Hello,

We run a touring space exhibition and need an inflatable display model of a winged rocket-engine module. Visitors should recognise a round body with a domed nose, an engine pod at each wing root, two swept wings and an upright fin on each tip. It never flies. We order about ten displays of this size a year, mostly in different shapes.

The stand is 6.5 m wide and 5.5 m deep. The model should be at least 1.5 m high and stay below 2 m. Two people bring it in an estate car, so the whole kit must weigh less than 45 kg, with no single lift above 15 kg and nothing stiff longer than 600 mm. It should be full five minutes after switching on, then stand for a ten-hour day.

It is used indoors on flat floors that we may not drill. There is one earthed CEE 7/7 socket, 230 V 50 Hz, with 280 W to spare. The halls accept only flame-retardant cloth and padding. People talk right beside the model, so it must be quiet.

Visitors touch everything. A 50 N push on the body must not shift it. Each tie-down point must take a pull of 300 N along the floor. If someone leans on a wing with 250 N, whatever holds the wing up must not break. No finger may reach a moving part.

Our maker is a small workshop that sews banners and inflatables and cuts flat sheet. It cannot weld cloth airtight, and we will not pay for moulds. We are aiming at €4,500 each.

Regards,
Exhibition workshop

**Design reasoning**

## What the stand, the car and the visitors ask

The stand and the height limits set the outline: a hull of Ø1,600 mm, 3,560 mm long, and 5,590 mm over the fins. The car rules out long stiff parts inside the wings. The cases that size the pieces are:

- air at the fan's blocked pressure, 400 Pa
- 50 N sideways on the hull
- 300 N along the floor at one tie-down ring
- 250 N down through a wing

Hoop tension in the hull is 400 Pa × 0.8 m = 320 N/m, or 1.3 MPa in 0.25 mm cloth. Pressure hardly loads the cloth, so handling and seams matter more.

## Keeping air in a skin that leaks

| Choice | Taken | Alternative | Why the alternative loses |
|---|---|---|---|
| Air | fan runs all day, sewn seams | sealed skin | The maker cannot weld cloth. One degree of warming also adds 101,000 / 293 = 345 Pa, more than the working pressure. |
| Fan's place | box behind the hull | inside the hull | Service would mean emptying the skin. |
| Flat wings | inner webs | plain bag | A girth of about 3.3 m would blow up to a tube of about Ø1 m. |
| Wing support | clear props and fin heels on the floor | free-standing wing | See below. |
| Wing stiffness | air only | battens | A wing is 1,305 mm long; the car takes 600 mm. |

At an estimated working pressure of 250 Pa, the wing root (0.28 m² section, 0.12 m half thickness) resists at most 250 × 0.28 × 0.12 = 8 N m. The fin, about 0.4 kg at 1.4 m, and the wing, about 1 kg at 0.6 m, need about 11 N m. So the model lies 5° nose up on its belly and fin heels, with a prop under each outer wing.

## Round shapes from flat cloth

The price leaves no room for moulds, so every skin piece starts flat. The barrel curves one way only and needs just four panels. Nose and tail have twelve gores each. The middle of a limp gore lies 800 × (1 − cos 15°) = 27 mm inside the true circle; with eight gores it would be 61 mm. Wing skins and fin faces are cut whole and gathered at the edges, which saves seams but leaves wrinkles.

Seven webs cross each wing, 120 to 150 mm apart measured square to them, where the wing is up to 350 mm thick. At 400 Pa a web carries about 60 N per metre. Each fin has seven webs at 140 mm for a thickness of 190 mm. Webs and ribs are vented.

The hull's flat rear end feels 400 Pa × 0.20 m² = 80 N. Six ties run forward to the barrel and hold it flat. They slope 20°, so each takes 80 / 6 / cos 20° = 14 N. Two more ties join the flanks between the pods.

## Air path

The skin holds an estimated 7.6 m³. Filling it in five minutes takes 25 L/s, or 3.3 m/s in the 99 mm inlet sleeve. That costs under 10 Pa, so a size 100 duct is enough for that flow, before leakage. Two Ø100 holes lead into each pod, which together have twice the duct's area. Wing and fin fill through the ribs.

The blower is the only driven axis. 25 L/s at 400 Pa is 10 W of air. With a wheel efficiency of 40% that is 25 W, or 0.09 N m at 2,800 rpm. The motor gives 0.6 N m rated and 1.1 N m peak. Seam leakage is unknown, so I use the full 280 W that the socket allows. Motor, bearings and wheel come as one balanced unit.

The non-return flap weighs 15 g and leans 8°, so about 3 Pa lifts it. It falls shut when the fan stops, and the skin sinks as fast as its seams leak.

## Staying put on an undrilled floor

An empty skin of about 7 kg would slide at 0.3 × 7 × 9.81 = 21 N. Four 4 kg sand bags raise this to 68 N. They lie inside the belly around the place where it touches the floor, over a wear strip. Separate bags also keep each lift small.

Four D-rings sit on Ø150 patches of 0.8 mm cloth. With 300 N spread over the 25 mm webbing on its straight leg, a ring of 4 mm wire would see at most 300 × (29.4 / 4 − 25 / 8) / 6.3 = 201 MPa there. That is barely inside the yield of 304 stainless steel, about 205 MPa. So the rings are of 5 mm wire: their straight leg sees 300 × (30.4 / 4 − 25 / 8) / 12.3 = 109 MPa, and the webbing folds round it with an inner radius of 2.7 mm. The curved side depends on what hooks into it and needs a pull test.

Each prop is a 4 mm acrylic web with two crossing legs and a saddle 340 × 150 mm. The legs' flat feet are 168 mm wide, so a load at the saddle's side edge stays inside them.

## Pieces, materials and processes

At ten a year, everything is cut from sheet, webbing or batten, or bought.

| Pieces | Material | Process | What it asks of the shape |
|---|---|---|---|
| Barrel panels, ribs, port rings, zip flap, closures, duct | coated polyester fabric, 0.25 mm | laser | flat or singly curved |
| Nose, tail, pods, spinners, ballast pockets | same fabric | laser, sewn gores | surface split into flat patterns |
| Wing skins, fin faces | same fabric | laser, gathered | ease at the edges |
| Webs | same fabric | laser, folded | allowances clipped into tabs |
| Wear strip, heel and anchor patches | fabric, 0.8 mm | laser, sewn | flat patterns, in two halves where the surface curves both ways |
| Ties, anchor loops | webbing, 1.5 mm | laser, folded | tabs to stitch |
| Props | clear acrylic, 4 mm | laser | slots, no bends |
| Blower box | plywood, 9 and 12 mm | sawn, routed, painted | rebates locate the walls |
| Cleats | beech | sawn, drilled | take the wood screws |
| Linings | flame-retardant foam, 20 mm | laser | flat pads |

Bought parts are the blower with its lead, the plug with a 30 mA residual-current device, grille, zip, D-rings, sand bags, pressure tap, duct strap, tapes for the props, feet and fasteners.

## Box, duct and lead

The box is 500 × 300 × 475 mm and stands between the fins, so it adds nothing to the footprint. Foam on the lid and both sides absorbs fan noise. Switch, capacitor and terminals are shut in the blower, and nothing is wired in the wooden box. A pull on the lead goes through the cord grip and four M6 screws into the floor.

The duct is 542 mm long. It laps 25 mm over the hull's sleeve and 45 mm over the blower's spigot. It is cut wide enough to slip on, and the strap lays the spare cloth in a 13 mm pleat.

## Sewing order and service

1. Sew gores into panels, and fit zip, anchors, wear strip and pockets to the belly.
2. Sew webs and ribs into each wing, and the loop half of the saddle's tape under it, then add fin and pod. Turn it through the pod's open root and stitch the pod to its flank while that lies flat.
3. Close the hull inside out, and turn it through the 900 mm zip. Ties and sand bags go in the same way.
4. Build the box, slide the blower in, bolt it down, then close the rear wall and the lid.
5. Strap on the duct, inflate, stand the props under the wings so that the hook-and-loop grips, and tape their feet to the floor.

For service, release the strap, then undo four screws each in the lid, the rear wall and the floor. The lid comes off because the front pair of floor nuts is reached from above. The blower slides out at the rear.

## Check against the brief

| Target | Verdict |
|---|---|
| Stand 6.5 × 5.5 m | met: 5.59 × 4.82 m |
| 1.5 to 2 m high | met: 1.71 m |
| Under 45 kg | met by estimate: 34 to 37 kg |
| Lifts up to 15 kg | met by estimate: box with blower about 10 kg |
| Stiff parts up to 600 mm | met: about 520 mm, a prop |
| Full in five minutes, ten-hour day | to be tested; leakage decides, so it has to be measured on a sewn sample, and the blower's maker must confirm 25 L/s on top of it and ten hours' running without a break |
| 230 V, 280 W | power not shown: the motor's rated 280 W equals the limit, so any tolerance upwards breaks it; its maker must guarantee 280 W at most, or a smaller motor be ordered; the start draws 5 A for a moment, and the buyer must say whether the socket's circuit allows that |
| Flame-retardant | to be tested: main cloth and foam are specified so; wear cloth, webbing and the bought fabric parts need certificates |
| Quiet | to be tested: the buyer has yet to name a sound level, and the blower's maker its noise |
| 50 N push | to be tested: 68 N at a friction of 0.3, for sliding only; at mid-height the push also tries to roll the round hull with 50 × 0.8 = 40 N m, and what bags and wings hold against that has to be worked out |
| 300 N tie-down | to be tested: the straight leg of the rings holds on paper, with 109 MPa against 205; their curved side and the stitching need a pull test |
| 250 N on a wing | to be tested: under an even load a leg buckles only at about 1,800 N, but a load on the saddle's edge is not covered by that: the bending of its 4 mm sheet has to be worked out first, and the sheet made thicker if it fails |
| Fingers | to be tested with a child's probe: the blower's intake guard has gaps of 7 mm at most; four bars in its outlet would leave up to 17 mm when the duct is off, so the blower is ordered with nine, which leave 7 mm at most; the pressure they cost has to be measured |
| €4,500 | not shown: cloth, sewing hours and bought parts have to be added up; flat-cut cloth, a plywood box and a bought blower are meant to serve it |

Three weak spots stay open. The wings sag if a prop is knocked away, and a visitor leaning there could fall. Flame-retardant tape holds each prop at both ends: a strip of hook-and-loop, 290 × 50 mm, between saddle and wing, and four strips of removable cloth tape, 50 mm wide, from feet to floor, as the soft wing alone cannot stop the feet from sliding out. How hard a kick this stands has to be tested, and the feet weighted if it is too little. The fins' cloth must give an estimated 4 to 5%, so wrinkles will show; if the buyer objects, the faces must be cut in gores. The intake has no filter, only a grille about 230 mm above the floor, and some air also enters through the open switch window below it. Whether the halls' dust calls for a filter is a question to the buyer; it would cost pressure.

design.py (build123d, millimetres) builds the pieces and their assembly, and ends with product, the parts list, where each made piece names the folder of its shop programs. Its other words: bodies: what moves as one, the first standing still; joins: how the copies of a body hold; joints: a tree, each at 0 in the pose drawn; holds_by: the pair that keeps a setting, or hand, or load; stops: copies that meet at the end of a range; cables: drawn only; order: each copy with the way it comes from, and how far; show: about six seconds of the product at work; in_place: wound, tied or threaded where it sits; yearly: how many are made in a year; spec: the ratings, loads, sizes and flows of such a product; drives: what moves each axis. Part 1 of 2:

FILE: design.py
"""Fan-fed cloth display model of a winged rocket-engine module, with its blower box and two wing props."""
import functools
from math import acos, asin, atan2, cos, degrees, hypot, pi, radians, sin, sqrt, tan

from build123d import *


# ------------------------------------------------------------------ cloth
CLOTH = 0.25  # flame-retardant polyurethane-coated polyester, 125 g/m2
HEAVY = 0.8  # wear cloth, 400 g/m2
WEBBING = 1.5
ALLOWANCE, LAP = 12, 15  # plain seams turn inside, ring seams lap
GORE = 30  # twelve gores go round
WELT, WELT_FOOT, WELT_ANGLES = 2, 40, (18, 86)  # the nose's seams stand as low ridges, between these angles from its tip
FOLD_LAND = 0.5  # straight cloth between a fold and a curve
RUN_OUT, FAR = 20, 6000  # a pad runs on past its panel; a side that is not trimmed

# ------------------------------------------------------------------ hull: X aft from the nose, Y to the right wing
HULL_R, HULL_L = 800, 3560
CROWN_R, KNUCKLE_R = 850, 780
CAP_X, CAP_R = 9, 100
TAIL_X, TAIL_R, SHOULDER_R = 1900, 3300, 170
CLOSURE_R = 235
ATTITUDE = 5  # nose up: it lies on its belly and the heels of its fins
NOSE_L = CROWN_R - sqrt((CROWN_R - KNUCKLE_R) ** 2 - (HULL_R - KNUCKLE_R) ** 2)
NOSE_Z = TAIL_X * sin(radians(ATTITUDE)) + TAIL_R + HEAVY - (TAIL_R - HULL_R) * cos(radians(ATTITUDE))
HULL = Pos(0, 0, NOSE_Z) * Rot(0, ATTITUDE, 0)
PORT_XS, PORT_D, RING_D = (1600, 1780), 100, 160  # plain holes in the flank let the air into the pod
ZIP_X, ZIP_L, ZIP_SLOT, ZIP_TAPE, ZIP_FLAP_W, ZIP_ANGLE = 1340, 900, 12, 36, 80, 30
ANCHOR_XS, ANCHOR_ANGLE, ANCHOR_D, STRAP_W, RING_WIRE = (950, 1550), 17, 150, 25, 5
LOOP_R, LOOP_LEAN, RING_PLAY = 2.7, 45, 0.4
CROSS_TIE_X, CROSS_TIE_ANGLES = 1690, (10, 13)  # where a tab begins and ends on the flank
REAR_TIE_X, REAR_TIE_W, REAR_TIE_SLOPE, REAR_TIES, TAB, WEBBING_FOLD = 1835, 20, 20, 6, 40, 1.5
POCKET_XS, POCKET_W, POCKET_ANGLES = (2020, 2420), 170, (-21, -7, 7, 21)
BAG_X, BAG_L, BAG_W, BAG_H, BAG_R, BAG_SLOPE, BAG_GRAMS = 2045, 360, 124, 70, 40, 6, 4000
WEAR_XS, WEAR_W = (1640, 2800), 750  # under all four bags and across the ring seam
TAP_Z, TAP_D, TAP_PLAY = 110, 10, 1
DUCT_D, DUCT_LAP, DUCT_GRIP = 100, 25, 45
DUCT_STEP = CLOTH + 0.1  # the duct grows by this in one turn, and its long seam laps by LAP
DUCT_PLEAT = 13  # opened out, the duct is 10 mm wider than the spigot that it slips over; the strap lays this ease in a pleat
PLEAT_STEP = 3 * CLOTH  # from one layer of the pleat to the next

# ------------------------------------------------------------------ pods, wings and fins
# A contour runs on from its start by arcs (radius, turn) and lines (length, 0).
POD_Y, INTAKE_X = 1000, 1650
NACELLE = [(160, 0), (15, 50), (20, -95), (190, -25), (600, -20), (4500, -8), (180, 0), (2400, 6), (405, 0), (900, -10), (85, -78)]
FAIRING_X, FAIRING_Y, FAIRING_YAW = 1335, 735, 4
FAIRING = [(20, 0), (60, -35), (200, -25), (760, -24), (2400, -16), (330, 0), (900, -12)]
FLANGE_X, FLANGE_Y, FLANGE_Z = 1320, 690, 285  # the flange round the pod's open root lies flat on the hull; it is squared off
SPINNER_X, SPINNER_SEAM = 3560, 3655
SPINNER = [(20, 0), (25, -45), (100, -45), (75, -50), (45, -32)]
ROOT_Y, TIP_Y, FIN_Y = 1290, 2595, 2700
# Sections of a wing: y, leading edge, trailing edge, half thickness.
WING = [(1060, 2000, 3430, 80), (1334, 2195, 3680, 125), (1608, 2395, 3940, 160), (1882, 2615, 4180, 170), (2156, 2865, 4395, 158), (2430, 3145, 4575, 130), (2704, 3510, 4700, 65)]
WING_TAPER, WING_FULLNESS = 0.25, 0.15
# Seven webs stand evenly across a wing, about half its thickness apart
WEBS = {"Leading web": 90, "Front web": 100, "Front middle web": 100, "Middle web": 100, "Rear middle web": 100, "Rear web": 80, "Trailing web": 60}  # each with its vents' size
WEB_XS, WEB_PITCHES = (2340, 3520), (190, 165)  # the first web, and from one to the next, at root and tip
WEB_VENTS, WEB_SHORT, WEB_EASE = 4, 20, 0.05
WEB_TABS, FIN_WEB_TABS, TAB_ROOT, TAB_CLIP = 12, 6, 1.5, 2  # a web's allowances are clipped to follow the curve
RIBS = {"root": (0, ROOT_Y, 90), "tip": (1, TIP_Y - CLOTH, 70)}  # which end, its place, and the vent in each bay
FIN_TE, FIN_HALF, FIN_TIP_X = 4790, 564, 4415
FIN_APEX_X, FIN_KINK = 3290, (3870, 228)
# Control lines of a fin's face: out from its middle; in from leading edge, tip and trailing edge; radii at apex, kink, tip and heel.
FIN = [(-8, 0, 0, 0, 100, 1200, 110, 45), (52, 0, 0, 0, 100, 1200, 110, 45), (95, 45, 100, 130, 62, 1200, 100, 70), (95, 130, 280, 380, 30, 1200, 90, 100)]
# Seven webs keep a fin flat, closer together than it is thick: one on its middle, three above and three below
FIN_WEBS = {"Fin middle web": (3540, 4610), "Fin long web": (3770, 4730), "Fin web": (4050, 4730), "Fin short web": (4270, 4730)}  # each from and to
FIN_WEB_PITCH, FIN_VENTS, FIN_VENT_D = 140, 3, 60
HEEL_X, HEEL_Z = 4660, -500

# ------------------------------------------------------------------ props
PROP_X, PROP_Y, ACRYLIC, SLOT_PLAY = 3500, 2200, 4, 0.5
PROP_L, LEG_X, LEG_W, HALVING_Z, PROP_CORNER = 360, 150, 180, 240, 6
SADDLE_L, SADDLE_W, SADDLE_CORNER, TENON_X, TENON_L = 340, 150, 25, 80, 40
TAPE_W, TAPE_T, TAPE_LAP, TAPE_Y, GRIP_T = 50, 0.3, 60, 45, 3  # cloth tape from legs to floor; hook-and-loop between saddle and wing

# ------------------------------------------------------------------ blower box
BOX_X, BOX_Y, BOX_L, BOX_W, BOX_H, BATTER = 4250, -72, 500, 300, 475, 10
PLY, SIDE_PLY, REBATE, LID_EDGE = 9, 12, 6, 6
WOOD_PLAY = 0.6  # round the rear wall, which comes off for service
FOOT_D, FOOT_H, FOOT_AT = 30, 15, (200, 122)
CLEAT, CLEAT_L, LID_SCREW_X, WALL_SCREW_YS = 20, 40, 110, (60, 380)
WOOD_CLEAR, WOOD_HEAD, WOOD_PILOT, WOOD_L = 3.4, 6, 2.1, 25
M4_CLEAR, M6_CLEAR = 4.5, 6.6
GRILLE_AT, GRILLE_HOLE, GRILLE_PITCH, GRILLE_WIRE = (-35, 280), 140, 124.5, 2  # 140 mm fan guard, high above the floor's dust
WINDOW_Y, WINDOW, WINDOW_R = 110, (60, 110), 12  # a finger reaches the blower's switch, and its plug passes
FOAM, LID_FOAM, SIDE_FOAM, SIDE_FOAM_Z = 20, (300, 230), (260, 320), 230  # flame-retardant acoustic foam
OUTLET_PLAY = 6
FLOOR_Z, LID_Z, PANEL_W = FOOT_H + PLY, BOX_H - PLY, BOX_W - 2 * (SIDE_PLY - REBATE)
SCREW_Y = BOX_W / 2 - SIDE_PLY - CLEAT / 2
WALL_L = (LID_Z - FLOOR_Z) / cos(radians(BATTER))

# ------------------------------------------------------------------ blower, bought complete: origin in the middle of its wheel, Y up, Z to its intake
BLOWER_X, DUCT_Z = 55, 259
SPIRAL_R, SPIRAL_STEP, SCROLL_W, SHELL, TONGUE_R = 85.5, 13, 70, 3, 3
INLET_D, INLET_DROP, GUARD_PITCH, GUARD_BAR = 104, 10, 8, 2
WHEEL_D, WHEEL_W, EYE_D, DISC, BLADE_T, BLADES, BLADE_LEAD = 160, 58, 114, 2, 2, 16, 12
STATOR_D, STATOR_L, ROTOR_D, AIR_GAP, SHAFT_D, SHAFT_PLAY = 60, 40, 72, 0.5, 10, 0.06  # the motor's rotor runs outside its stator, and carries the wheel
MOUTH_W, SEAT_X, SEAT_LEAN = 80, -120, 8
CHAMBER_W, CHAMBER_YS, CHAMBER_XS, TAPER_X, SPIGOT_X = 82, (-47, 54), (-215, -105), -240, -322
SPIGOT_D, SPIGOT_LEAD, BARBS, BARB_PITCH, BARB_W, BARB_DEPTH = 99.3, 2, 3, 8, 4, 1  # EN 1506 male end for a 100 mm duct
BARS, BAR_PITCH, BAR_T, BAR_DEPTH = 9, 10, 3, 12  # keep fingers from the wheel when the duct is off: gaps as narrow as the intake's
FLAP_T, FLAP_W, FLAP_L, FLAP_HINGE, FLAP_OPEN, FLAP_PLAY, TRUNNION_D, STOP = 2, 81, 91, 47, 70, 0.5, 5, 12
STAND_L, SOLE_L, SOLE_T, SOLE_PITCH = 150, 220, 6, (190, 48)  # four holes for M6 in its sole
SWITCH_BOX_XS, SWITCH_BOX_YS, SWITCH_Y, GLAND_Y = (70, 145), (-95, 15), -8, -62
MOUTH_Y = SPIRAL_R + 3.5 * SPIRAL_STEP - MOUTH_W / 2
STAND_H = DUCT_Z - MOUTH_Y - FLOOR_Z
LEAD_D = 8
LEAD_PATH = [(4600, -90), (4700, -175), (4880, -250), (5000, -510), (5220, -900), (5400, -1330), (5590, -1700), (5790, -1880), (5920, -2120)]
PLUG_AT, PLUG_D, PLUG_L = (6000, -2320), 50, 80


def half_box(z):
    """Half the box's length at that height."""
    return BOX_L / 2 - (z - FOOT_H) * tan(radians(BATTER))


BELLY = Rot(225, 0, 0)
NACELLE_AT, FAIRING_AT = Pos(0, POD_Y), Pos(FAIRING_X, FAIRING_Y) * Rot(0, 0, FAIRING_YAW)
BOX = Pos(BOX_X, BOX_Y)
BLOWER = Pos(BOX_X + BLOWER_X, 0, DUCT_Z - MOUTH_Y) * Rot(90, 0, 0)
WALL = Plane((half_box(FLOOR_Z), 0, FLOOR_Z), x_dir=(0, 1, 0), z_dir=(cos(radians(BATTER)), 0, sin(radians(BATTER)))).location
REAR = BOX * WALL
SEAT = Pos(SEAT_X, MOUTH_Y) * Rot(0, 0, -SEAT_LEAN)
HINGE = SEAT * Pos(-TRUNNION_D / 2 - FLAP_PLAY, FLAP_HINGE)
DUCT_X = (HULL * Pos(HULL_L, 0, (DUCT_Z - NOSE_Z + HULL_L * sin(radians(ATTITUDE))) / cos(radians(ATTITUDE)))).position.X - DUCT_LAP
DUCT_L = BOX_X + BLOWER_X + SPIGOT_X + DUCT_GRIP - DUCT_X
LOW = (Align.CENTER, Align.CENTER, Align.MIN)
HIGH = (Align.CENTER, Align.CENTER, Align.MAX)


# ================================================================== shapes of the inflated bodies
def extent(lo, hi):
    return Solid.make_box(*(b - a for a, b in zip(lo, hi)), Plane(lo))


def corners(x, y):
    return [(a * x / 2, b * y / 2) for a, b in ((1, 1), (-1, 1), (-1, -1), (1, -1))]


def polar(r, angle):
    return Vector(r * cos(radians(angle)), r * sin(radians(angle)))


def contour(start, heading, steps):
    """Tangent lines and arcs, and the point at which they end."""
    edges, at = [], Vector(start)
    for size, turn in steps:
        if turn:
            arm = polar(size, heading + (-90 if turn > 0 else 90))
            edges.append(Edge.make_three_point_arc(at, at - arm + arm.rotate(Axis.Z, turn / 2), end := at - arm + arm.rotate(Axis.Z, turn)))
        else:
            edges.append(Edge.make_line(at, end := at + polar(size, heading)))
        at, heading = end, heading + turn
    return edges, at


def turned(start, heading, steps, wall):
    """A body of revolution about X; with wall, the room inside it."""
    edges, end = contour(start, heading, [(size + wall * ((turn > 0) - (turn < 0)), turn) for size, turn in steps])
    with BuildPart() as part:
        with BuildSketch():
            with BuildLine():
                add(edges)
                Polyline(end, (end.X, 0), (start[0], 0), *([start] if start[1] else []))
            make_face()
        revolve(axis=Axis.X)
    return part.part


@functools.cache
def hull_body(wall=0):
    crown = degrees(asin((HULL_R - KNUCKLE_R) / (CROWN_R - KNUCKLE_R)))
    cap = degrees(acos((CROWN_R - CAP_X - wall) / (CROWN_R - wall)))
    tail = degrees(asin((HULL_L - SHOULDER_R - TAIL_X) / (TAIL_R - SHOULDER_R)))
    steps = [(CROWN_R, cap - crown), (KNUCKLE_R, crown - 90), (TAIL_X - NOSE_L, 0), (TAIL_R, -tail), (SHOULDER_R, tail - 90)]
    return turned((CAP_X + wall, (CROWN_R - wall) * sin(radians(cap))), 90 - cap, steps, wall)


def stem(x, r):
    """Keeps an end of the hull open."""
    return Solid.make_cylinder(r, 6 * RUN_OUT, Plane.YZ.offset(x - 3 * RUN_OUT))


def nose_body(wall=0):
    """The dome, with the two seams that lie within a quarter of it."""
    dome = hull_body(wall) + stem(CAP_X, CAP_R + ALLOWANCE - wall)
    if wall > CLOTH:
        return dome
    knuckle = Pos(NOSE_L, HULL_R - KNUCKLE_R)
    section = Face(Wire.make_polygon([(wall - KNUCKLE_R - WELT, 0, 0), *[(wall - KNUCKLE_R + 3 * WELT, 0, side * WELT_FOOT) for side in (1, -1)]]))
    spare = degrees(wall / KNUCKLE_R)
    welt = knuckle * Rot(0, 0, spare - WELT_ANGLES[1]) * Solid.revolve(section, WELT_ANGLES[1] - WELT_ANGLES[0] - 2 * spare, Axis.Z)
    return dome + [Rot(angle, 0, 0) * welt for angle in range(GORE, 90, GORE)]


def over_hull(lift):
    """The hull's outside, grown by so much: the barrel laps over the tail."""
    return Rot(-90, 0, 0) * (hull_body(-lift) + Solid.make_cylinder(HULL_R + CLOTH + lift, TAIL_X + lift - NOSE_L, Plane((NOSE_L, 0, 0), x_dir=(0, 1, 0), z_dir=(1, 0, 0))))


def tail_body(wall=0):
    return hull_body(wall) + stem(HULL_L, CLOSURE_R + ALLOWANCE - wall)


def duct_sleeve(wall=0):
    """The air inlet under the tail, level with the blower's outlet and as wide. The duct laps over it."""
    level = Solid.make_cylinder(SPIGOT_D / 2 - min(wall, CLOTH), 7 * DUCT_D, Plane((DUCT_X - 5 * DUCT_D, 0, DUCT_Z), z_dir=(1, 0, 0)))
    return (HULL * BELLY).inverse() * level


def aerofoil(y, front, back, half, count=24):
    """A blown-up wing section: both edges are round."""
    turns = [2 * pi * k / count + pi / 2 for k in range(count)]
    points = [Vector((front + back) / 2 + (back - front) / 2 * cos(t), y, half * sin(t) * (1 - WING_TAPER * cos(t) + WING_FULLNESS * cos(t) ** 2)) for t in turns]
    return Wire([Edge.make_spline(points, periodic=True, parameters=list(range(count + 1)))])


@functools.cache
def wing_body(wall=0):
    slant = 1.3 * wall  # the wall of a swept edge, along X
    return Solid.make_loft([aerofoil(y, front + slant, back - slant, half - wall) for y, front, back, half in WING])


def fin_line(side, row, drop, edge):
    """One control line of a fin: for each rounded corner its start, its point, its end and the weight that makes it an arc."""
    out, lead, tip, trail, *radii = row
    points = [Vector(FIN_APEX_X, 0), Vector(FIN_KINK), Vector(FIN_TIP_X, FIN_HALF), Vector(FIN_TE, FIN_HALF), Vector(FIN_TE, 0)]
    sides = [Axis(a + (b - a).normalized().rotate(Axis.Z, -90) * (inset + edge), b - a) for a, b, inset in zip(points, points[1:], (lead, lead, tip, trail))]
    upper = [(a.intersect(b), r + edge * way) for a, b, r, way in zip([Axis.X, *sides], sides, radii, (-1, 1, -1, -1))]
    ring = [(Vector(p.X, FIN_Y + side * (out - drop), half * p.Y), r) for half, some in ((1, upper), (-1, upper[:0:-1])) for p, r in some]
    line = []
    for k, (p, r) in enumerate(ring):
        before, after = (p - ring[k - 1][0]).normalized(), (ring[(k + 1) % len(ring)][0] - p).normalized()
        turn = radians(before.get_angle(after)) / 2
        line.append((p - before * r * tan(turn), p, p + after * r * tan(turn), cos(turn)))
    return line


@functools.cache
def fin_body(side, wall=0):
    """The inner (-1) or outer (1) half of a fin as a pillow, run on a little past its middle."""
    lines = [fin_line(side, row, wall * drop, wall * edge) for row, drop, edge in zip(FIN, (-0.1, 0.5, 1, 1), (1, 1, 0.5, 0))]
    count = range(len(lines[0]))
    rounds = [Face.make_bezier_surface([list(line[k][:3]) for line in lines], [[1, line[k][3], 1] for line in lines]) for k in count]
    flanks = [Face.make_bezier_surface([[line[k - 1][2], line[k][0]] for line in lines]) for k in count]
    rims = [Wire([e for k in count for e in (Edge.make_line(line[k - 1][2], line[k][0]), Edge.make_bezier(*line[k][:3], weights=[1, line[k][3], 1]))]) for line in (lines[0], lines[-1])]
    return Solid(Shell([*rounds, *flanks, *map(Face, rims)]))


@functools.cache
def whole_fin(wall=0):
    outer = fin_body(1, wall) & extent((0, FIN_Y, -FAR), (FAR, FAR, FAR))
    return outer.fuse(outer.mirror(Plane.XZ.offset(-FIN_Y)), glue=True)


def fin_with_wing_tip(wall=0):
    return fin_body(-1, wall) + (wing_body(wall) & extent((0, TIP_Y - 2 * RUN_OUT, -FAR), (FAR, FAR, FAR)))


def spinner_body(wall=0):
    return NACELLE_AT * turned((SPINNER_X + wall, 0), 90, SPINNER, wall)


@functools.cache
def pod_parts(wall=0):
    return {"nacelle": NACELLE_AT * turned((INTAKE_X + wall, 0), 90, NACELLE, wall),
            "fairing": FAIRING_AT * turned((wall, 0), 90, FAIRING, wall),
            "stub": spinner_body(wall),
            "wing root": wing_body(wall) & extent((0, 0, -FAR), (FAR, ROOT_Y + 2 * RUN_OUT, FAR)),
            "flange": over_hull(max(CLOTH - wall, 0))}


@functools.cache
def pod_body(wall=0):
    """Nacelle, fairing and wing root. The pod has no wall of its own on the hull: its root is open, with a flange all round."""
    with BuildPart() as part:
        for body in pod_parts(wall).values():
            add(body)
    return part.part


def bag_body(length, wall):
    """A rounded block that is half sunk in the belly."""
    floor = HULL_R - TAIL_R + sqrt(TAIL_R**2 - (BAG_X - TAIL_X) ** 2)
    with BuildPart() as part:
        Box(length - 2 * wall, BAG_W - 2 * wall, 2 * (BAG_H - wall))
        fillet(part.edges(), BAG_R - wall)
    return Pos(BAG_X, 0, -floor) * Rot(0, -BAG_SLOPE, 0) * Pos(length / 2, 0) * part.part


def pocket_body(wall=0):
    return extent((TAIL_X + RUN_OUT, -POCKET_W, -HULL_R - 3 * RUN_OUT), (HULL_L, POCKET_W, -HULL_R / 2)) - hull_body(2 * CLOTH - wall) + bag_body(BAG_L + 4 * BAG_R, wall)


# ================================================================== panels with a double curve
# Each is sewn from flat-cut gores (a wing's skin and a fin's face are cut whole, and gathered at the edge), and the air rounds it.
# For each: its body, the corners between which it is trimmed, the sides that turn in as seam allowances, and its cloth.
PANELS = {
    "nose": (nose_body, (CAP_X, 0, 0), (NOSE_L + LAP, FAR, FAR), "-x -y -z", CLOTH),
    "tail": (tail_body, (TAIL_X - LAP, 0, 0), (HULL_L, FAR, FAR), "+x -y -z", CLOTH),
    "tail belly": (lambda wall: tail_body(wall) + duct_sleeve(wall), (TAIL_X - LAP, 0, 0), (HULL_L, FAR, FAR), "+x -y -z", CLOTH),
    "pod": (pod_body, (FLANGE_X, FLANGE_Y, 0), (SPINNER_SEAM, ROOT_Y, FLANGE_Z), "+x +y -z", CLOTH),
    "spinner": (spinner_body, (SPINNER_SEAM, 0, -FAR), (FAR, FAR, FAR), "-x", CLOTH),
    "wing": (wing_body, (0, ROOT_Y + CLOTH, 0), (FAR, TIP_Y - CLOTH, FAR), "-y +y -z", CLOTH),
    "fin inner": (fin_with_wing_tip, (0, TIP_Y, -FAR), (FAR, FIN_Y, FAR), "-y +y", CLOTH),
    "fin outer": (lambda wall: fin_body(1, wall), (0, FIN_Y, -FAR), (FAR, FAR, FAR), "-y", CLOTH),
    "pocket": (pocket_body, (POCKET_XS[0], -POCKET_W / 2, -HULL_R), (POCKET_XS[1], POCKET_W / 2, -HULL_R + 3 * BAG_H), "", CLOTH),
    "wear strip": (lambda wall: Rot(180, 0, 0) * over_hull(HEAVY - wall), (WEAR_XS[0], -WEAR_W / 2, -FAR), (WEAR_XS[1], WEAR_W / 2, -HULL_R / 2), "", HEAVY),
    "heel": (lambda wall: whole_fin(wall - HEAVY), (HEEL_X, 0, -FAR), (FAR, FAR, HEEL_Z), "", HEAVY),
}


def trim(name, seam, free):
    """A panel's box, grown by one amount at its seams and by another on its other sides."""
    _, lo, hi, seams, _ = PANELS[name]
    by = lambda side: seam if side in seams else free
    return extent([v - by("-" + a) for v, a in zip(lo, "xyz")], [v + by("+" + a) for v, a in zip(hi, "xyz")])


@functools.cache
def pad(name):
    """What lies inside a panel, on a plinth that its allowances turn in to."""
    body, _, _, seams, cloth = PANELS[name]
    inside = trim(name, -cloth, RUN_OUT)
    if not seams:
        return body(cloth) & inside
    plinth = body(ALLOWANCE) & (trim(name, RUN_OUT, RUN_OUT) - inside)
    return (body(cloth) & inside).fuse(*plinth.solids(), glue=True)


@functools.cache
def panel(name):
    """The cloth between a panel's body and its pad."""
    outside = trim(name, 2 * RUN_OUT, 2 * RUN_OUT) - PANELS[name][0](0)
    return trim(name, 0, 0).cut(Compound([*outside.solids(), *pad(name).solids()]))


def rounded(name, mirrored=False):
    cloth = mirror(panel(name), Plane.XY) if mirrored else panel(name)
    with BuildPart() as part:
        add(cloth)
    return part.part


def make_nose_panel():
    return rounded("nose")


def make_tail_panel():
    return rounded("tail")


def make_tail_belly_panel():
    return rounded("tail belly")


def make_pod_skin_a():
    """Upper right and lower left."""
    return rounded("pod")


def make_pod_skin_b():
    return rounded("pod", mirrored=True)


def make_spinner():
    return rounded("spinner")


def make_wing_skin_a():
    """Upper right and lower left."""
    return rounded("wing")


def make_wing_skin_b():
    return rounded("wing", mirrored=True)


def make_fin_inner_face():
    return rounded("fin inner")


def make_fin_outer_face():
    return rounded("fin outer")


def make_ballast_pocket():
    return rounded("pocket")


def make_wear_strip():
    return rounded("wear strip")


def make_heel_patch():
    return rounded("heel")


# ================================================================== cloth that is cut flat, and folded or laid round
# A fold plan: where the underside starts, its heading, and its lines (length, 0) and bends (inner radius, turn).
def folded(plan, thickness):
    """The section of a folded strip."""
    start, heading, steps = plan
    under, a = contour(start, heading, [(size + thickness * (turn > 0), turn) for size, turn in steps])
    over, b = contour(top := Vector(start) + polar(thickness, heading + 90), heading, [(size + thickness * (turn < 0), turn) for size, turn in steps])
    return Face(Wire([*under, Edge.make_line(a, b), *over, Edge.make_line(top, start)]))


def barrel_plan():
    """A quarter of the barrel, with an allowance turned in on each side."""
    arm = HULL_R - CLOTH
    short = degrees(atan2(FOLD_LAND, arm) + asin(2 * CLOTH / hypot(arm, FOLD_LAND)))
    edge = [(ALLOWANCE, 0), (CLOTH, 90 + short), (FOLD_LAND, 0)]
    return polar(arm * cos(radians(short)) + FOLD_LAND * sin(radians(short)) - ALLOWANCE, 45), 45, [*edge, (HULL_R, 90 - 2 * short), *edge[::-1]]


def cross_tie_plan():
    low, high = CROSS_TIE_ANGLES
    start, heading = polar(HULL_R, 180 - high), 270 - (low + high) / 2
    tab = [(2 * HULL_R * sin(radians(high - low) / 2), 0), (WEBBING_FOLD, 360 - heading)]
    corner = contour(start, heading, [tab[0], (WEBBING_FOLD + WEBBING, tab[1][1])])[1]
    return start, heading, [*tab, (-2 * corner.X, 0), *tab[::-1]]


def rear_tie_plan():
    start = Vector(REAR_TIE_X, sqrt(HULL_R**2 - REAR_TIE_W**2 / 4) - WEBBING)
    run = (HULL_L - REAR_TIE_X - TAB - WEBBING_FOLD - WEBBING) / cos(radians(REAR_TIE_SLOPE))
    return start, 0, [(TAB, 0), (WEBBING_FOLD, -REAR_TIE_SLOPE), (run, 0), (WEBBING_FOLD, REAR_TIE_SLOPE - 90), (TAB, 0)]


def anchor_loop_plan():
    """Folded back on itself round the D-ring."""
    lean = radians(LOOP_LEAN)
    slope = (LOOP_R * (1 + cos(lean)) - (WEBBING_FOLD + WEBBING) * (1 - cos(lean)) - WEB_EASE) / sin(lean)
    return Vector(-TAB - 2 * RING_WIRE, 0), 0, [(TAB + 2 * RING_WIRE, 0), (LOOP_R, 180 + LOOP_LEAN), (slope, 0), (WEBBING_FOLD, -LOOP_LEAN), (TAB, 0)]


def duct_plan():
    """A full turn round the spigot with a pleat on top, and the lap that lies on its beginning."""
    r, land = SPIGOT_D / 2 + WEB_EASE, (CLOTH + WEB_EASE, 0)
    span, ramp = degrees(DUCT_PLEAT / r), degrees((PLEAT_STEP + 2 * land[0]) / r)
    pleat = [land, (CLOTH, -180), land, (r + PLEAT_STEP, -span), land, (CLOTH, 180), land, (r + 2 * PLEAT_STEP, span + ramp),
             land, (CLOTH, 90), (PLEAT_STEP, 0), (CLOTH, ramp - 90), land]
    heading = span / 2 + ramp
    return Vector(land[0] / 2, -r - CLOTH).rotate(Axis.Z, heading), heading, [(r, 180 - 2 * ramp), *pleat, (r + DUCT_STEP / 2, 180), land, (r + DUCT_STEP, degrees(LAP / r))]


def barrel(holes=(), zip_slot=False):
    start, heading, steps = barrel_plan()
    with BuildPart() as part:
        extrude(Plane.YZ.offset(NOSE_L) * folded((start, heading, steps), CLOTH), amount=TAIL_X - NOSE_L, dir=(1, 0, 0))
        for x in (NOSE_L, TAIL_X):  # the allowances stop short of the laps
            for side in (-45, 45):
                with Locations(Pos(x, 0, 0) * Rot(side, 0, 0) * Pos(0, 0, HULL_R)):
                    Box(2 * (LAP + 1), 2 * (2 * CLOTH + FOLD_LAND / 2), 4 * ALLOWANCE, mode=Mode.SUBTRACT)
        for x in holes:
            with Locations((x, 0, HULL_R)):
                Cylinder(PORT_D / 2, RUN_OUT, mode=Mode.SUBTRACT)
        if zip_slot:
            with BuildSketch(Plane(Rot(ZIP_ANGLE, 0, 0) * Pos(ZIP_X, 0, HULL_R))):
                SlotOverall(ZIP_L, ZIP_SLOT)
            extrude(amount=RUN_OUT, both=True, mode=Mode.SUBTRACT)
    return part.part


def make_barrel_top_panel():
    return barrel()


def make_barrel_side_panel():
    return barrel(holes=PORT_XS)


def make_barrel_belly_panel():
    return barrel(zip_slot=True)


def patch(outline, inner_r, thickness):
    """A patch that lies on the barrel, about X, with its middle on Z."""
    with BuildPart() as part:
        with BuildSketch(Plane.YZ):
            Circle(inner_r + thickness)
            Circle(inner_r, mode=Mode.SUBTRACT)
        extrude(amount=HULL_R, both=True)
        extrude(outline, amount=2 * HULL_R, dir=(0, 0, 1), mode=Mode.INTERSECT)
    return part.part


# For each patch: its outline, the radius of its hollow face, and its cloth.
PATCHES = {
    "port ring": (Circle(RING_D / 2) - Circle(PORT_D / 2), HULL_R - CLOTH, CLOTH),
    "zip flap": (RectangleRounded(ZIP_L + ZIP_FLAP_W, ZIP_FLAP_W, LAP), HULL_R - CLOTH, CLOTH),
    "anchor patch": (Circle(ANCHOR_D / 2), HULL_R + CLOTH, HEAVY),
}


def make_port_ring():
    return patch(*PATCHES["port ring"])


def make_zip_flap():
    return patch(*PATCHES["zip flap"])


def make_anchor_patch():
    return patch(*PATCHES["anchor patch"])


def strip(plan, plane, width, thickness):
    with BuildPart() as part:
        extrude(plane * folded(plan, thickness), amount=width / 2, both=True)
    return part.part


def make_cross_tie():
    return strip(cross_tie_plan(), Plane.YZ, STRAP_W, WEBBING)


def make_rear_tie():
    return strip(rear_tie_plan(), Plane.XZ, REAR_TIE_W, WEBBING)


def make_anchor_loop():
    return strip(anchor_loop_plan(), Plane.XZ, STRAP_W, WEBBING)


def make_duct():
    return strip(duct_plan(), Plane.YZ, DUCT_L, CLOTH)


def make_nose_cap():
    with BuildPart() as part:
        with BuildSketch():
            Circle(CAP_R + LAP)
        extrude(amount=CLOTH)
    return part.part


def make_rear_closure():
    with BuildPart() as part:
        with BuildSketch():
            Circle(CLOSURE_R + LAP)
            with Locations((0, TAP_Z)):
                Circle((TAP_D + TAP_PLAY) / 2, mode=Mode.SUBTRACT)
        extrude(amount=CLOTH)
    return part.part


def rib(name):
    """A flat wall across the wing, caught between the allowances of a ring seam, with the holes that let the air through."""
    end, _, vent_d = RIBS[name]
    vents = [WEB_XS[end] + (k - 0.5) * WEB_PITCHES[end] for k in range(len(WEBS))]
    plane = rib_plane(name)
    section = plane.to_local_coords((wing_body(CLOTH) & plane * Pos(FAR / 2, 0) * Rectangle(FAR, FAR)).faces()[0])
    with BuildPart() as part:
        extrude(section, amount=CLOTH, dir=(0, 0, 1))
        with Locations(*[(x, 0, 0) for x in vents]):
            Cylinder(vent_d / 2, RUN_OUT, mode=Mode.SUBTRACT)
    return part.part


def web_pattern(body, plane, span, count, vents, vent_d, level=None):
    """A web's flat face, and for each tab of its allowances its place, its length and the fold that lays it on the skin. With level, its lower edge lies on a rib that far down."""
    height = lambda x, z: max(plane.to_local_coords(p).Y for p, _ in body.find_intersection_points(Axis(plane.from_local_coords((x, 0, z)), plane.y_dir)))
    xs = [span[0] + (span[1] - span[0]) * k / count for k in range(count + 1)]
    upper = [(x, height(x, 0), height(x, ALLOWANCE)) for x in xs]
    lower = [(x, level, level) for x in span] if level else upper
    tabs = []
    for side, edge in ((1, upper), (-1, lower)):
        for ends in zip(edge, edge[1:]):
            a, b = (Vector(x, side * (h - TAB_ROOT)) for x, h, _ in ends)
            out = (b - a).normalized().rotate(Axis.Z, 90 * side)
            turn = 90 - degrees(atan2(min(beyond - h for _, h, beyond in ends) * abs(out.Y), ALLOWANCE))
            plan = (0, 0), 0, [(TAB_ROOT * abs(out.Y) - 2 * CLOTH * tan(radians(turn) / 2), 0), (CLOTH, turn), (ALLOWANCE - 2 * CLOTH, 0)]
            tabs.append((Plane((a + b) / 2, x_dir=out, z_dir=(0, 0, 1)).location, (b - a).length - 2 * TAB_CLIP, plan))
    with BuildSketch() as sketch:
        Polygon(*[(x, TAB_ROOT - h) for x, h, _ in lower], *[(x, h - TAB_ROOT) for x, h, _ in upper[::-1]], align=None)
        with Locations(*[(span[0] + (span[1] - span[0]) * (k + 0.5) / vents, 0) for k in range(vents)]):
            Circle(vent_d / 2, mode=Mode.SUBTRACT)
    return sketch.face(), tabs


def web(face, tabs):
    folds = [place * strip(plan, Plane.XZ, length, CLOTH) for place, length, plan in tabs]
    with BuildPart() as part:
        extrude(face, amount=CLOTH, dir=(0, 0, 1))
        add(folds)
    return part.part


def web_plane(name):
    root, tip = (x + list(WEBS).index(name) * pitch for x, pitch in zip(WEB_XS, WEB_PITCHES))
    way = Vector(tip - root, TIP_Y - ROOT_Y)
    return Plane((root, ROOT_Y, 0), x_dir=way, z_dir=way.rotate(Axis.Z, -90)), way.length


def wing_web_pattern(name):
    """Its outer end runs on to the tip rib, where it takes the pull of the fin's middle web."""
    plane, length = web_plane(name)
    face, tabs = web_pattern(wing_body(CLOTH + WEB_EASE), plane, (WEB_SHORT + ALLOWANCE, length - WEB_SHORT), WEB_TABS, WEB_VENTS, WEBS[name])
    turn, end = plane.x_dir.get_angle(Vector(1, 0)), face.edges().sort_by(Axis.X)[-1]
    reach = WEB_SHORT - (CLOTH + WEB_EASE) / sin(radians(turn)) - 2 * CLOTH * tan(radians(turn) / 2)
    return face, [*tabs, (Pos(end.center()), end.length - 4 * ALLOWANCE, ((0, 0), 0, [(reach, 0), (CLOTH, turn), (ALLOWANCE - 2 * CLOTH, 0)]))]


def make_leading_web():
    return web(*wing_web_pattern("Leading web"))


def make_front_web():
    return web(*wing_web_pattern("Front web"))


def make_front_middle_web():
    return web(*wing_web_pattern("Front middle web"))


def make_middle_web():
    return web(*wing_web_pattern("Middle web"))


def make_rear_middle_web():
    return web(*wing_web_pattern("Rear middle web"))


def make_rear_web():
    return web(*wing_web_pattern("Rear web"))


def make_trailing_web():
    return web(*wing_web_pattern("Trailing web"))


def rib_plane(name):
    return Plane((0, RIBS[name][1], 0), x_dir=(1, 0, 0), z_dir=(0, 1, 0))


def make_root_rib():
    return rib("root")


def make_tip_rib():
    return rib("tip")


def fin_web_plane(name):
    return Plane((0, FIN_Y, list(FIN_WEBS).index(name) * FIN_WEB_PITCH))


def fin_web_pattern(name):
    """The middle web stands in the wing's mouth, and is sewn to the tip rib there."""
    level = FIN_Y - TIP_Y - WEB_EASE if name == "Fin middle web" else None
    return web_pattern(whole_fin(CLOTH + WEB_EASE), fin_web_plane(name), FIN_WEBS[name], FIN_WEB_TABS, FIN_VENTS, FIN_VENT_D, level)


def make_fin_middle_web():
    return web(*fin_web_pattern("Fin middle web"))


def make_fin_long_web():
    return web(*fin_web_pattern("Fin long web"))


def make_fin_web():
    return web(*fin_web_pattern("Fin web"))


def make_fin_short_web():
    return web(*fin_web_pattern("Fin short web"))


# ================================================================== bought fittings of the skin
def make_zip():
    with BuildPart() as part:
        add(patch(Face.make_rect(ZIP_L + ZIP_TAPE, ZIP_TAPE), HULL_R + CLOTH, HEAVY))
        add(patch(Face.make_rect(ZIP_L, 10), HULL_R + CLOTH, 3))  # coil
        with Locations((ZIP_L / 2 - 15, 0, HULL_R + 1)):
            Box(26, 18, 6, align=LOW)  # slider
    return part.part


def make_d_ring():
    reach = (STRAP_W + RING_WIRE + RING_PLAY) / 2
    with BuildPart() as part:
        with BuildSketch():
            with BuildLine():
                Polyline((10, reach), (0, reach), (0, -reach), (10, -reach))
                ThreePointArc((10, -reach), (10 + reach, 0), (10, reach))
            outline = make_face()
            offset(outline, RING_WIRE / 2)
            add(offset(outline, -RING_WIRE / 2, mode=Mode.PRIVATE), mode=Mode.SUBTRACT)
        extrude(amount=RING_WIRE / 2, both=True)
        fillet(part.edges().filter_by(Plane.XY), RING_WIRE * 0.45)
    return part.part


def make_sand_bag():
    with BuildPart() as part:
        add(bag_body(BAG_L, 2 * CLOTH))
        add(hull_body(CLOTH), mode=Mode.INTERSECT)
    return part.part


def make_pressure_tap():
    with BuildPart() as part:
        Cylinder(15, 2, align=HIGH)
        Cylinder(TAP_D / 2, 14, align=LOW)
        with Locations((0, 0, 4)):
            Hole(3, 8)  # 6 mm bore under its cap
    return part.part


def make_duct_strap():
    """As drawn tight, with the duct's cloth pressed on the spigot and its pleat under the buckle."""
    with BuildPart() as part:
        with BuildSketch(Plane.YZ):
            Circle(SPIGOT_D / 2 + CLOTH + WEBBING)
            with Locations((0, SPIGOT_D / 2 + 6)):
                RectangleRounded(40, 11, 3)  # cam buckle
            Circle(SPIGOT_D / 2 + CLOTH, mode=Mode.SUBTRACT)
            with BuildSketch(mode=Mode.SUBTRACT):  # it rises over the pleat
                Circle(SPIGOT_D / 2 + CLOTH + 2 * PLEAT_STEP)
                Rectangle(DUCT_PLEAT + 4 * WEBBING, DUCT_D, align=(Align.CENTER, Align.MIN), mode=Mode.INTERSECT)
        extrude(amount=STRAP_W / 2, both=True)
    return part.part


# ================================================================== props
@functools.cache
def saddle_place():
    """The top of a saddle: it slopes as the wing does, and lies under it by the thickness of the hook-and-loop."""
    on_floor = Pos(PROP_X, PROP_Y) * Rot(0, ATTITUDE, 0)
    upright = Pos(PROP_X, PROP_Y) * extent((SADDLE_CORNER - SADDLE_L / 2, -SADDLE_W / 2, 0), (SADDLE_L / 2 - SADDLE_CORNER, SADDLE_W / 2, FAR))
    lowest = (on_floor.inverse() * (HULL * wing_body() & upright)).bounding_box().min.Z
    return Pos(0, 0, (lowest - GRIP_T) / cos(radians(ATTITUDE))) * Rot(0, ATTITUDE, 0)


def under_saddle(x):
    return saddle_place().position.Z - ACRYLIC / cos(radians(ATTITUDE)) - x * tan(radians(ATTITUDE))


def make_prop_web():
    with BuildPart() as part:
        with BuildSketch() as sketch:
            Polygon((-PROP_L / 2, 0), (PROP_L / 2, 0), (PROP_L / 2, under_saddle(PROP_L / 2)), (-PROP_L / 2, under_saddle(-PROP_L / 2)), align=None)
            fillet(sketch.vertices(), PROP_CORNER)
            with Locations(Pos(0, saddle_place().position.Z) * Rot(0, 0, -ATTITUDE)):
                with Locations((-TENON_X, -ACRYLIC - 0.5), (TENON_X, -ACRYLIC - 0.5)):
                    Rectangle(TENON_L, 2 * ACRYLIC)
            with Locations((-LEG_X, HALVING_Z), (LEG_X, HALVING_Z)):
                Rectangle(ACRYLIC + SLOT_PLAY, 2 * HALVING_Z, align=(Align.CENTER, Align.MIN), mode=Mode.SUBTRACT)
        extrude(amount=ACRYLIC)
    return part.part


def prop_leg(x):
    with BuildPart() as part:
        with BuildSketch():
            RectangleRounded(LEG_W, under_saddle(x + ACRYLIC / 2), PROP_CORNER, align=(Align.CENTER, Align.MIN))
            Rectangle(ACRYLIC + SLOT_PLAY, 2 * HALVING_Z, mode=Mode.SUBTRACT)
        extrude(amount=ACRYLIC)
    return part.part


def make_prop_front_leg():
    return prop_leg(-LEG_X)


def make_prop_rear_leg():
    return prop_leg(LEG_X)


def make_saddle_grip():
    """Hook-and-loop, closed: one half is glued on the saddle, the other is sewn under the wing."""
    with BuildPart() as part:
        Box(SADDLE_L - 2 * SADDLE_CORNER, TAPE_W, GRIP_T, align=LOW)
    return part.part


def make_floor_tape():
    """From a leg's outer face down on to the floor."""
    return strip(((-TAPE_LAP - 2 * TAPE_T, 0), 0, [(TAPE_LAP, 0), (TAPE_T, 90), (TAPE_LAP, 0)]), Plane.XZ, TAPE_W, TAPE_T)


def make_prop_saddle():
    with BuildPart() as part:
        with BuildSketch():
            RectangleRounded(SADDLE_L, SADDLE_W, SADDLE_CORNER)
            with Locations((-TENON_X, 0), (TENON_X, 0)):
                Rectangle(TENON_L + SLOT_PLAY, ACRYLIC + SLOT_PLAY, mode=Mode.SUBTRACT)
        extrude(amount=ACRYLIC)
    return part.part


# ================================================================== blower box
def side_outline(inset=0, low=FOOT_H, high=LID_Z):
    step = inset / cos(radians(BATTER))
    return [(step - half_box(low), low), (half_box(low) - step, low), (half_box(high) - step, high), (step - half_box(high), high)]


def make_box_side():
    """Its inner face is up, with a rebate for floor and walls."""
    with BuildPart() as part:
        with BuildSketch():
            Polygon(*side_outline(), align=None)
        extrude(amount=SIDE_PLY - REBATE)
        with BuildSketch():
            Polygon(*side_outline(PLY, FLOOR_Z), align=None)
        extrude(amount=SIDE_PLY)
    return part.part


FOOT_HOLES = corners(2 * FOOT_AT[0], 2 * FOOT_AT[1])
LID_HOLES = corners(2 * LID_SCREW_X, 2 * SCREW_Y)
WALL_SCREW_HOLES = [(x, y) for y in WALL_SCREW_YS for x in (SCREW_Y, -SCREW_Y)]
GRILLE_HOLES = [(GRILLE_AT[0] + x, GRILLE_AT[1] + y) for x, y in corners(GRILLE_PITCH, GRILLE_PITCH)]
BLOWER_HOLES = [(BLOWER_X + x, y - BOX_Y) for x, y in corners(*SOLE_PITCH)]
WINDOW_AT = (-BOX_Y, WINDOW_Y)
OUTLET_AT = (BOX_Y, (DUCT_Z - FLOOR_Z) / cos(radians(BATTER)) + PLY / 2 * tan(radians(BATTER)))


def make_box_floor():
    with BuildPart() as part:
        with BuildSketch():
            Rectangle(2 * half_box(FLOOR_Z), PANEL_W)
        extrude(amount=PLY)
        with Locations(*FOOT_HOLES, *BLOWER_HOLES):
            Hole(M6_CLEAR / 2)
    return part.part


def wall_blank(play):
    lean = PLY * tan(radians(BATTER))
    with BuildPart() as part:
        with BuildSketch(Plane.YZ):
            Polygon((lean + play, -PLY), (WALL_L + lean - play, -PLY), (WALL_L - play, 0), (play, 0), align=None)
        extrude(amount=PANEL_W / 2 - play, both=True)
    return part.part


def make_box_front_wall():
    with BuildPart() as part:
        add(wall_blank(0))
        with Locations(OUTLET_AT):
            Hole((DUCT_D + OUTLET_PLAY) / 2)
    return part.part


def make_box_rear_wall():
    """With the air intake and the window for switch and lead. It comes off with four screws, and the blower slides out."""
    with BuildPart() as part:
        add(wall_blank(WOOD_PLAY))
        with BuildSketch():
            with Locations(GRILLE_AT):
                Circle(GRILLE_HOLE / 2)
            with Locations(WINDOW_AT):
                RectangleRounded(*WINDOW, WINDOW_R)
        extrude(amount=-PLY, mode=Mode.SUBTRACT)
        with Locations(*GRILLE_HOLES):
            Hole(M4_CLEAR / 2)
        with Locations(*WALL_SCREW_HOLES):
            CounterSinkHole(WOOD_CLEAR / 2, WOOD_HEAD / 2, counter_sink_angle=90)
    return part.part


def make_box_lid():
    with BuildPart() as part:
        with BuildSketch():
            Rectangle(2 * half_box(LID_Z), BOX_W)
        extrude(amount=PLY)
        fillet(part.edges().group_by(Axis.Z)[-1], LID_EDGE)
        with Locations(*[(x, y, PLY) for x, y in LID_HOLES]):
            CounterSinkHole(WOOD_CLEAR / 2, WOOD_HEAD / 2, counter_sink_angle=90)
    return part.part


def make_cleat():
    """Glued to a side; it takes a screw of the lid or the rear wall across its grain."""
    with BuildPart() as part:
        Box(CLEAT_L, CLEAT, CLEAT, align=HIGH)
        Hole(WOOD_PILOT / 2)
    return part.part


def lining(size):
    with BuildPart() as part:
        with BuildSketch():
            RectangleRounded(*size, FOAM / 2)
        extrude(amount=FOAM)
    return part.part


def make_lid_lining():
    return lining(LID_FOAM)


def make_side_lining():
    return lining(SIDE_FOAM)


# ================================================================== bought parts
def volute(grow):
    """The plan of the scroll's room, grown by so much: four quarter circles, each a step wider, and the mouth."""
    start = polar(SPIRAL_STEP / sqrt(2), 225) + Vector(0, SPIRAL_R + grow)
    edges, end = contour(start, 180, [(SPIRAL_R + k * SPIRAL_STEP + grow, 90) for k in range(4)])
    with BuildSketch() as sketch:
        add(Face(Wire([*edges, Edge.make_line(end, start)])))
        with Locations((end.X, MOUTH_Y)):
            Rectangle(end.X - SEAT_X + RUN_OUT, MOUTH_W + 2 * grow, align=(Align.MAX, Align.CENTER))
        if not grow:
            fillet(sketch.vertices().sort_by_distance((-SPIRAL_R, MOUTH_Y - MOUTH_W / 2))[0], TONGUE_R)
    return sketch.sketch


def chamber(x, grow):
    return Plane.YZ.offset(x) * Pos(MOUTH_Y + sum(CHAMBER_YS) / 2, 0) * Face.make_rect(CHAMBER_YS[1] - CHAMBER_YS[0] + 2 * grow, CHAMBER_W + 2 * grow)


def spigot(x, d):
    return Plane.YZ.offset(x) * Pos(MOUTH_Y, 0) * Rot(0, 0, 45) * Face(Wire.make_circle(d / 2))


SWITCH_FACE = Plane.YZ.offset(SWITCH_BOX_XS[1]).location


def make_blower_housing():
    """Scroll, foot, flap chamber and spigot, with the motor's stator and the closed box that holds switch, capacitor and terminals."""
    half, (front, back) = SCROLL_W / 2 + SHELL, CHAMBER_XS
    flap_room = extrude(chamber(front, 0), amount=back - front, dir=(1, 0, 0)) & SEAT * extent((-FAR, -FAR, -FAR), (0, FAR, FAR))
    with BuildPart() as part:
        extrude(volute(SHELL), amount=half, both=True)
        add(extent((-STAND_L / 2, -STAND_H, -half), (STAND_L / 2, 0, half)))
        add(extent((-SOLE_L / 2, -STAND_H, -half), (SOLE_L / 2, SOLE_T - STAND_H, half)))
        add(extent((SWITCH_BOX_XS[0], SWITCH_BOX_YS[0], -half), (SWITCH_BOX_XS[1], SWITCH_BOX_YS[1], half)))
        extrude(chamber(front, SHELL), amount=back - front, dir=(1, 0, 0))
        for wall, mode in ((0, Mode.ADD), (SHELL, Mode.SUBTRACT)):
            loft([chamber(front, SHELL - wall), spigot(TAPER_X, SPIGOT_D - 2 * wall)], mode=mode)
            extrude(spigot(TAPER_X, SPIGOT_D - 2 * wall), amount=TAPER_X - SPIGOT_X, dir=(-1, 0, 0), mode=mode)
        add(flap_room, mode=Mode.SUBTRACT)
        extrude(volute(0), amount=SCROLL_W / 2, both=True, mode=Mode.SUBTRACT)
        chamfer(part.edges().group_by(Axis.X)[0].sort_by(SortBy.LENGTH)[-1], SPIGOT_LEAD)
        for k in range(BARBS):
            x = SPIGOT_X + DUCT_GRIP / 2 + (k - (BARBS - 1) / 2) * BARB_PITCH
            extrude(spigot(x, SPIGOT_D + 2) - spigot(x, SPIGOT_D - 2 * BARB_DEPTH), amount=BARB_W / 2, both=True, mode=Mode.SUBTRACT)
        with BuildSketch(Plane.YZ.offset(SPIGOT_X + SPIGOT_LEAD)):
            with Locations((MOUTH_Y, 0)):
                with GridLocations(BAR_PITCH, 0, BARS, 1):
                    Rectangle(BAR_T, SPIGOT_D)
                Circle((SPIGOT_D - SHELL) / 2, mode=Mode.INTERSECT)
        extrude(amount=BAR_DEPTH)
        with Locations((0, 0, SCROLL_W / 2)):  # the inlet bell reaches into the wheel's eye
            Cylinder(INLET_D / 2 + SHELL, INLET_DROP, align=HIGH)
        Cylinder(INLET_D / 2, half, align=LOW, mode=Mode.SUBTRACT)
        with BuildSketch(Plane.XY.offset(half)):  # intake guard
            for r in range(INLET_D // 2 - GUARD_PITCH, GUARD_BAR, -GUARD_PITCH):
                Circle(r + GUARD_BAR / 2)
                Circle(r - GUARD_BAR / 2, mode=Mode.SUBTRACT)
            for angle in (45, -45):
                Rectangle(INLET_D + SHELL, GUARD_BAR, rotation=angle)
        extrude(amount=-SHELL)
        with Locations((0, 0, -SCROLL_W / 2)):
            Cylinder(STATOR_D / 2, STATOR_L, align=LOW)
            Cylinder((SHAFT_D + SHAFT_PLAY) / 2, STATOR_L, align=LOW, mode=Mode.SUBTRACT)
        with Locations(HINGE):
            Cylinder((TRUNNION_D + FLAP_PLAY) / 2, CHAMBER_W + SHELL + FLAP_PLAY, mode=Mode.SUBTRACT)
        stop = HINGE * Rot(0, 0, -FLAP_OPEN) * extent((-2 * STOP, -FLAP_HINGE - STOP, -STOP / 2), (TRUNNION_D / 2 + FLAP_PLAY - FLAP_T, -FLAP_HINGE, STOP / 2))
        add(stop & extent((front, 0, -FAR), (back, MOUTH_Y + CHAMBER_YS[1] + SHELL / 2, FAR)))
        with Locations(*[Plane((x, -STAND_H, z), z_dir=(0, 1, 0)) for x, z in corners(*SOLE_PITCH)]):
            Cylinder(M6_CLEAR / 2, SOLE_T, align=LOW, mode=Mode.SUBTRACT)
        with Locations(SWITCH_FACE * Pos(SWITCH_Y, 0)):  # rocker under its splash cap
            Box(30, 24, 7, align=LOW)
        with Locations(SWITCH_FACE * Pos(GLAND_Y, 0)):  # cord grip
            Cylinder(10, 22, align=LOW)
            Cylinder(LEAD_D / 2 + 0.2, 22, align=LOW, mode=Mode.SUBTRACT)
    return part.part


def make_blower_wheel():
    """On the motor's rotor; it turns anticlockwise, seen from its eye."""
    crown = STATOR_L - SCROLL_W / 2 + AIR_GAP
    with BuildPart() as part:
        with Locations((0, 0, -WHEEL_W / 2)):
            Cylinder(WHEEL_D / 2, DISC, align=LOW)
            Cylinder(ROTOR_D / 2, WHEEL_W / 2 + crown + SHELL, align=LOW)
        with Locations((0, 0, crown)):
            Cylinder(STATOR_D / 2 + AIR_GAP, STATOR_L, align=HIGH, mode=Mode.SUBTRACT)
            Cylinder(SHAFT_D / 2, STATOR_L, align=HIGH)
        blade = Edge.make_tangent_arc((WHEEL_D / 2 - BLADE_T, 0), (-1, 0), polar(EYE_D / 2 + BLADE_T, BLADE_LEAD))
        with BuildSketch():
            with PolarLocations(0, BLADES):
                SlotArc(blade, BLADE_T)
        extrude(amount=WHEEL_W / 2 - DISC, both=True)
        with BuildSketch(Plane.XY.offset(WHEEL_W / 2)):
            Circle(WHEEL_D / 2)
            Circle(EYE_D / 2, mode=Mode.SUBTRACT)
        extrude(amount=-DISC)
    return part.part


def make_blower_flap():
    """Hangs by its trunnions from the origin; its weight lays it on the leaning seat."""
    with BuildPart() as part:
        Cylinder(TRUNNION_D / 2, CHAMBER_W + SHELL)
        with Locations((TRUNNION_D / 2 + FLAP_PLAY, 0)):
            Box(FLAP_T, FLAP_L, FLAP_W, align=(Align.MAX, Align.MAX, Align.CENTER))
    return part.part


def make_grille():
    with BuildPart() as part:
        with BuildSketch():
            for r in range(GRILLE_HOLE // 2, 10, -8):
                Circle(r + GRILLE_WIRE / 2)
                Circle(r - GRILLE_WIRE / 2, mode=Mode.SUBTRACT)
            for angle in (45, -45):
                Rectangle(GRILLE_PITCH * sqrt(2), GRILLE_WIRE, rotation=angle)
            with Locations(*corners(GRILLE_PITCH, GRILLE_PITCH)):
                Circle(M4_CLEAR / 2 + GRILLE_WIRE)
                Circle(M4_CLEAR / 2, mode=Mode.SUBTRACT)
        extrude(amount=GRILLE_WIRE)
    return part.part


def make_foot():
    with BuildPart() as part:
        Cylinder(FOOT_D / 2, FOOT_H, align=HIGH)
        Cylinder(3, 20, align=LOW)
    return part.part


def make_plug():
    with BuildPart() as part:
        Cylinder(PLUG_D / 2, PLUG_L, align=LOW)
        fillet(part.edges().sort_by(Axis.Z)[0], 14)
        with Locations((0, 0, PLUG_L)):
            Cylinder(18.25, 17.5, align=LOW)  # CEE 7/7 nose and pins
        with Locations((-9.5, 0, PLUG_L + 17.5), (9.5, 0, PLUG_L + 17.5)):
            Cylinder(2.4, 19, align=LOW)
    return part.part


def screw(d, length, head_d, head_h, socket):
    with BuildPart() as part:
        Cylinder(head_d / 2, head_h, align=LOW)
        fillet(part.edges().sort_by(Axis.Z)[-1], 0.6 * head_h)
        Cylinder(d / 2, length, align=HIGH)
        with BuildSketch(Plane.XY.offset(head_h)):
            if socket:
                RegularPolygon(socket / 2, 6, major_radius=False)
            else:
                Rectangle(d, d / 5)
                Rectangle(d / 5, d)
        extrude(amount=-0.55 * head_h, mode=Mode.SUBTRACT)
    return part.part


def make_wood_screw():
    with BuildPart() as part:
        with BuildSketch(Plane.XZ):
            Polygon((0, 0), (0, -WOOD_L), (1.5, 3.6 - WOOD_L), (1.5, -1.5), (WOOD_HEAD / 2, 0), align=None)
        revolve(axis=Axis.Z)
        with BuildSketch():
            Rectangle(3, 0.6)
            Rectangle(0.6, 3)
        extrude(amount=-1.2, mode=Mode.SUBTRACT)
    return part.part

def nut(d, flats, hexagon, height):
    with BuildPart() as part:
        with BuildSketch():
            RegularPolygon(flats / 2, 6, major_radius=False)
        extrude(amount=hexagon)
        Cylinder(0.47 * flats, height, align=LOW)
        Hole(d / 2)
    return part.part


def washer(bore, outside, thickness):
    with BuildPart() as part:
        Cylinder(outside / 2, thickness, align=LOW)
        Hole(bore / 2)
    return part.part


# ================================================================== places
SIDES = [HULL, HULL * Rot(180, 0, 0)]  # right, left
FLIP = Rot(180, 0, 0)
ANCHORS = [HULL * Rot(180 + side * ANCHOR_ANGLE, 0, 0) * Pos(x, 0, 0) for x in ANCHOR_XS for side in (-1, 1)]
ANCHOR_TOP = HULL_R + CLOTH + HEAVY
ZIP = HULL * Rot(180 + ZIP_ANGLE, 0, 0) * Pos(ZIP_X, 0, 0)
CLOSURE = HULL * Plane.YZ.offset(HULL_L).location
POCKETS = [HULL * Rot(angle, 0, 0) for angle in POCKET_ANGLES]
PROPS = [Pos(PROP_X, side * PROP_Y) for side in (1, -1)]
BOX_SIDES = [BOX * Rot(0, 0, turn) * Plane.XZ.offset(-BOX_W / 2).location for turn in (0, 180)]  # far, near
M4_WASHER, M6_WASHER = 0.8, 1.6
INSIDE_WALL = [REAR * Pos(x, y, -PLY) * FLIP for x, y in GRILLE_HOLES]
WOOD_SCREWS = [BOX * Pos(x, y, BOX_H) for x, y in LID_HOLES] + [REAR * Pos(x, y) * Rot(0, 0, 90) for x, y in WALL_SCREW_HOLES]
ON_FLOOR = [BOX * Pos(x, y, FLOOR_Z) for x, y in FOOT_HOLES]
UNDER_FLOOR = [BOX * Pos(x, y, FOOT_H) * FLIP for x, y in BLOWER_HOLES]
ON_SOLE = [BOX * Pos(x, y, FLOOR_Z + SOLE_T) for x, y in BLOWER_HOLES]
PLUG_WAY = (Vector(PLUG_AT) - Vector(LEAD_PATH[-1])).normalized()


def in_wings(name):
    return [side * web_plane(name)[0].location for side in SIDES]


def in_fins(name):
    """Above and below the middle of each fin, or on it."""
    z = fin_web_plane(name).origin.Z
    return [side * Pos(0, FIN_Y, 0) * Rot(turn, 0, 0) * Pos(0, 0, z) for side in SIDES for turn in ((0, 180) if z else (0,))]


if __name__ == "__main__":
    nose_panel, tail_panel, side_panel, port_ring = make_nose_panel(), make_tail_panel(), make_barrel_side_panel(), make_port_ring()
    pod_a, pod_b, spinner, wing_a, wing_b = make_pod_skin_a(), make_pod_skin_b(), make_spinner(), make_wing_skin_a(), make_wing_skin_b()
    leading_web, front_web, front_middle_web, middle_web = make_leading_web(), make_front_web(), make_front_middle_web(), make_middle_web()
    rear_middle_web, rear_web, trailing_web, root_rib, tip_rib = make_rear_middle_web(), make_rear_web(), make_trailing_web(), make_root_rib(), make_tip_rib()
    fin_inner, fin_outer, heel = make_fin_inner_face(), make_fin_outer_face(), make_heel_patch()
    fin_middle_web, fin_long_web, fin_web, fin_short_web = make_fin_middle_web(), make_fin_long_web(), make_fin_web(), make_fin_short_web()
    pocket, bag, cross_tie, rear_tie = make_ballast_pocket(), make_sand_bag(), make_cross_tie(), make_rear_tie()
    anchor_patch, anchor_loop, d_ring = make_anchor_patch(), make_anchor_loop(), make_d_ring()
    prop_web, front_leg, rear_leg, saddle = make_prop_web(), make_prop_front_leg(), make_prop_rear_leg(), make_prop_saddle()
    saddle_grip, floor_tape = make_saddle_grip(), make_floor_tape()
    box_side, side_lining, cleat, foot = make_box_side(), make_side_lining(), make_cleat(), make_foot()
    wood_screw, grille_screw, blower_screw = make_wood_screw(), screw(4, 20, 8, 3.1, 0), screw(6, 30, 10.5, 3.3, 4)
    m4_nut, m6_nut, m4_washer, m6_washer = nut(4, 7, 3.2, 5), nut(6, 10, 5.2, 7), washer(4.3, 9, M4_WASHER), washer(6.4, 12, M6_WASHER)
    assembly = Compound(children=[
        HULL * Plane.YZ.offset(CAP_X - CLOTH).location * make_nose_cap(),  # Nose cap-1
        *[HULL * Rot(90 * k, 0, 0) * nose_panel for k in range(4)],  # Nose panel
        HULL * make_barrel_top_panel(),  # Barrel top panel-1
        *[side * Rot(-90, 0, 0) * side_panel for side in SIDES],  # Barrel side panel
        HULL * FLIP * make_barrel_belly_panel(),  # Barrel belly panel-1
        *[HULL * Rot(90 * k - 45, 0, 0) * tail_panel for k in range(3)],  # Tail panel
        HULL * BELLY * make_tail_belly_panel(),  # Tail belly panel-1
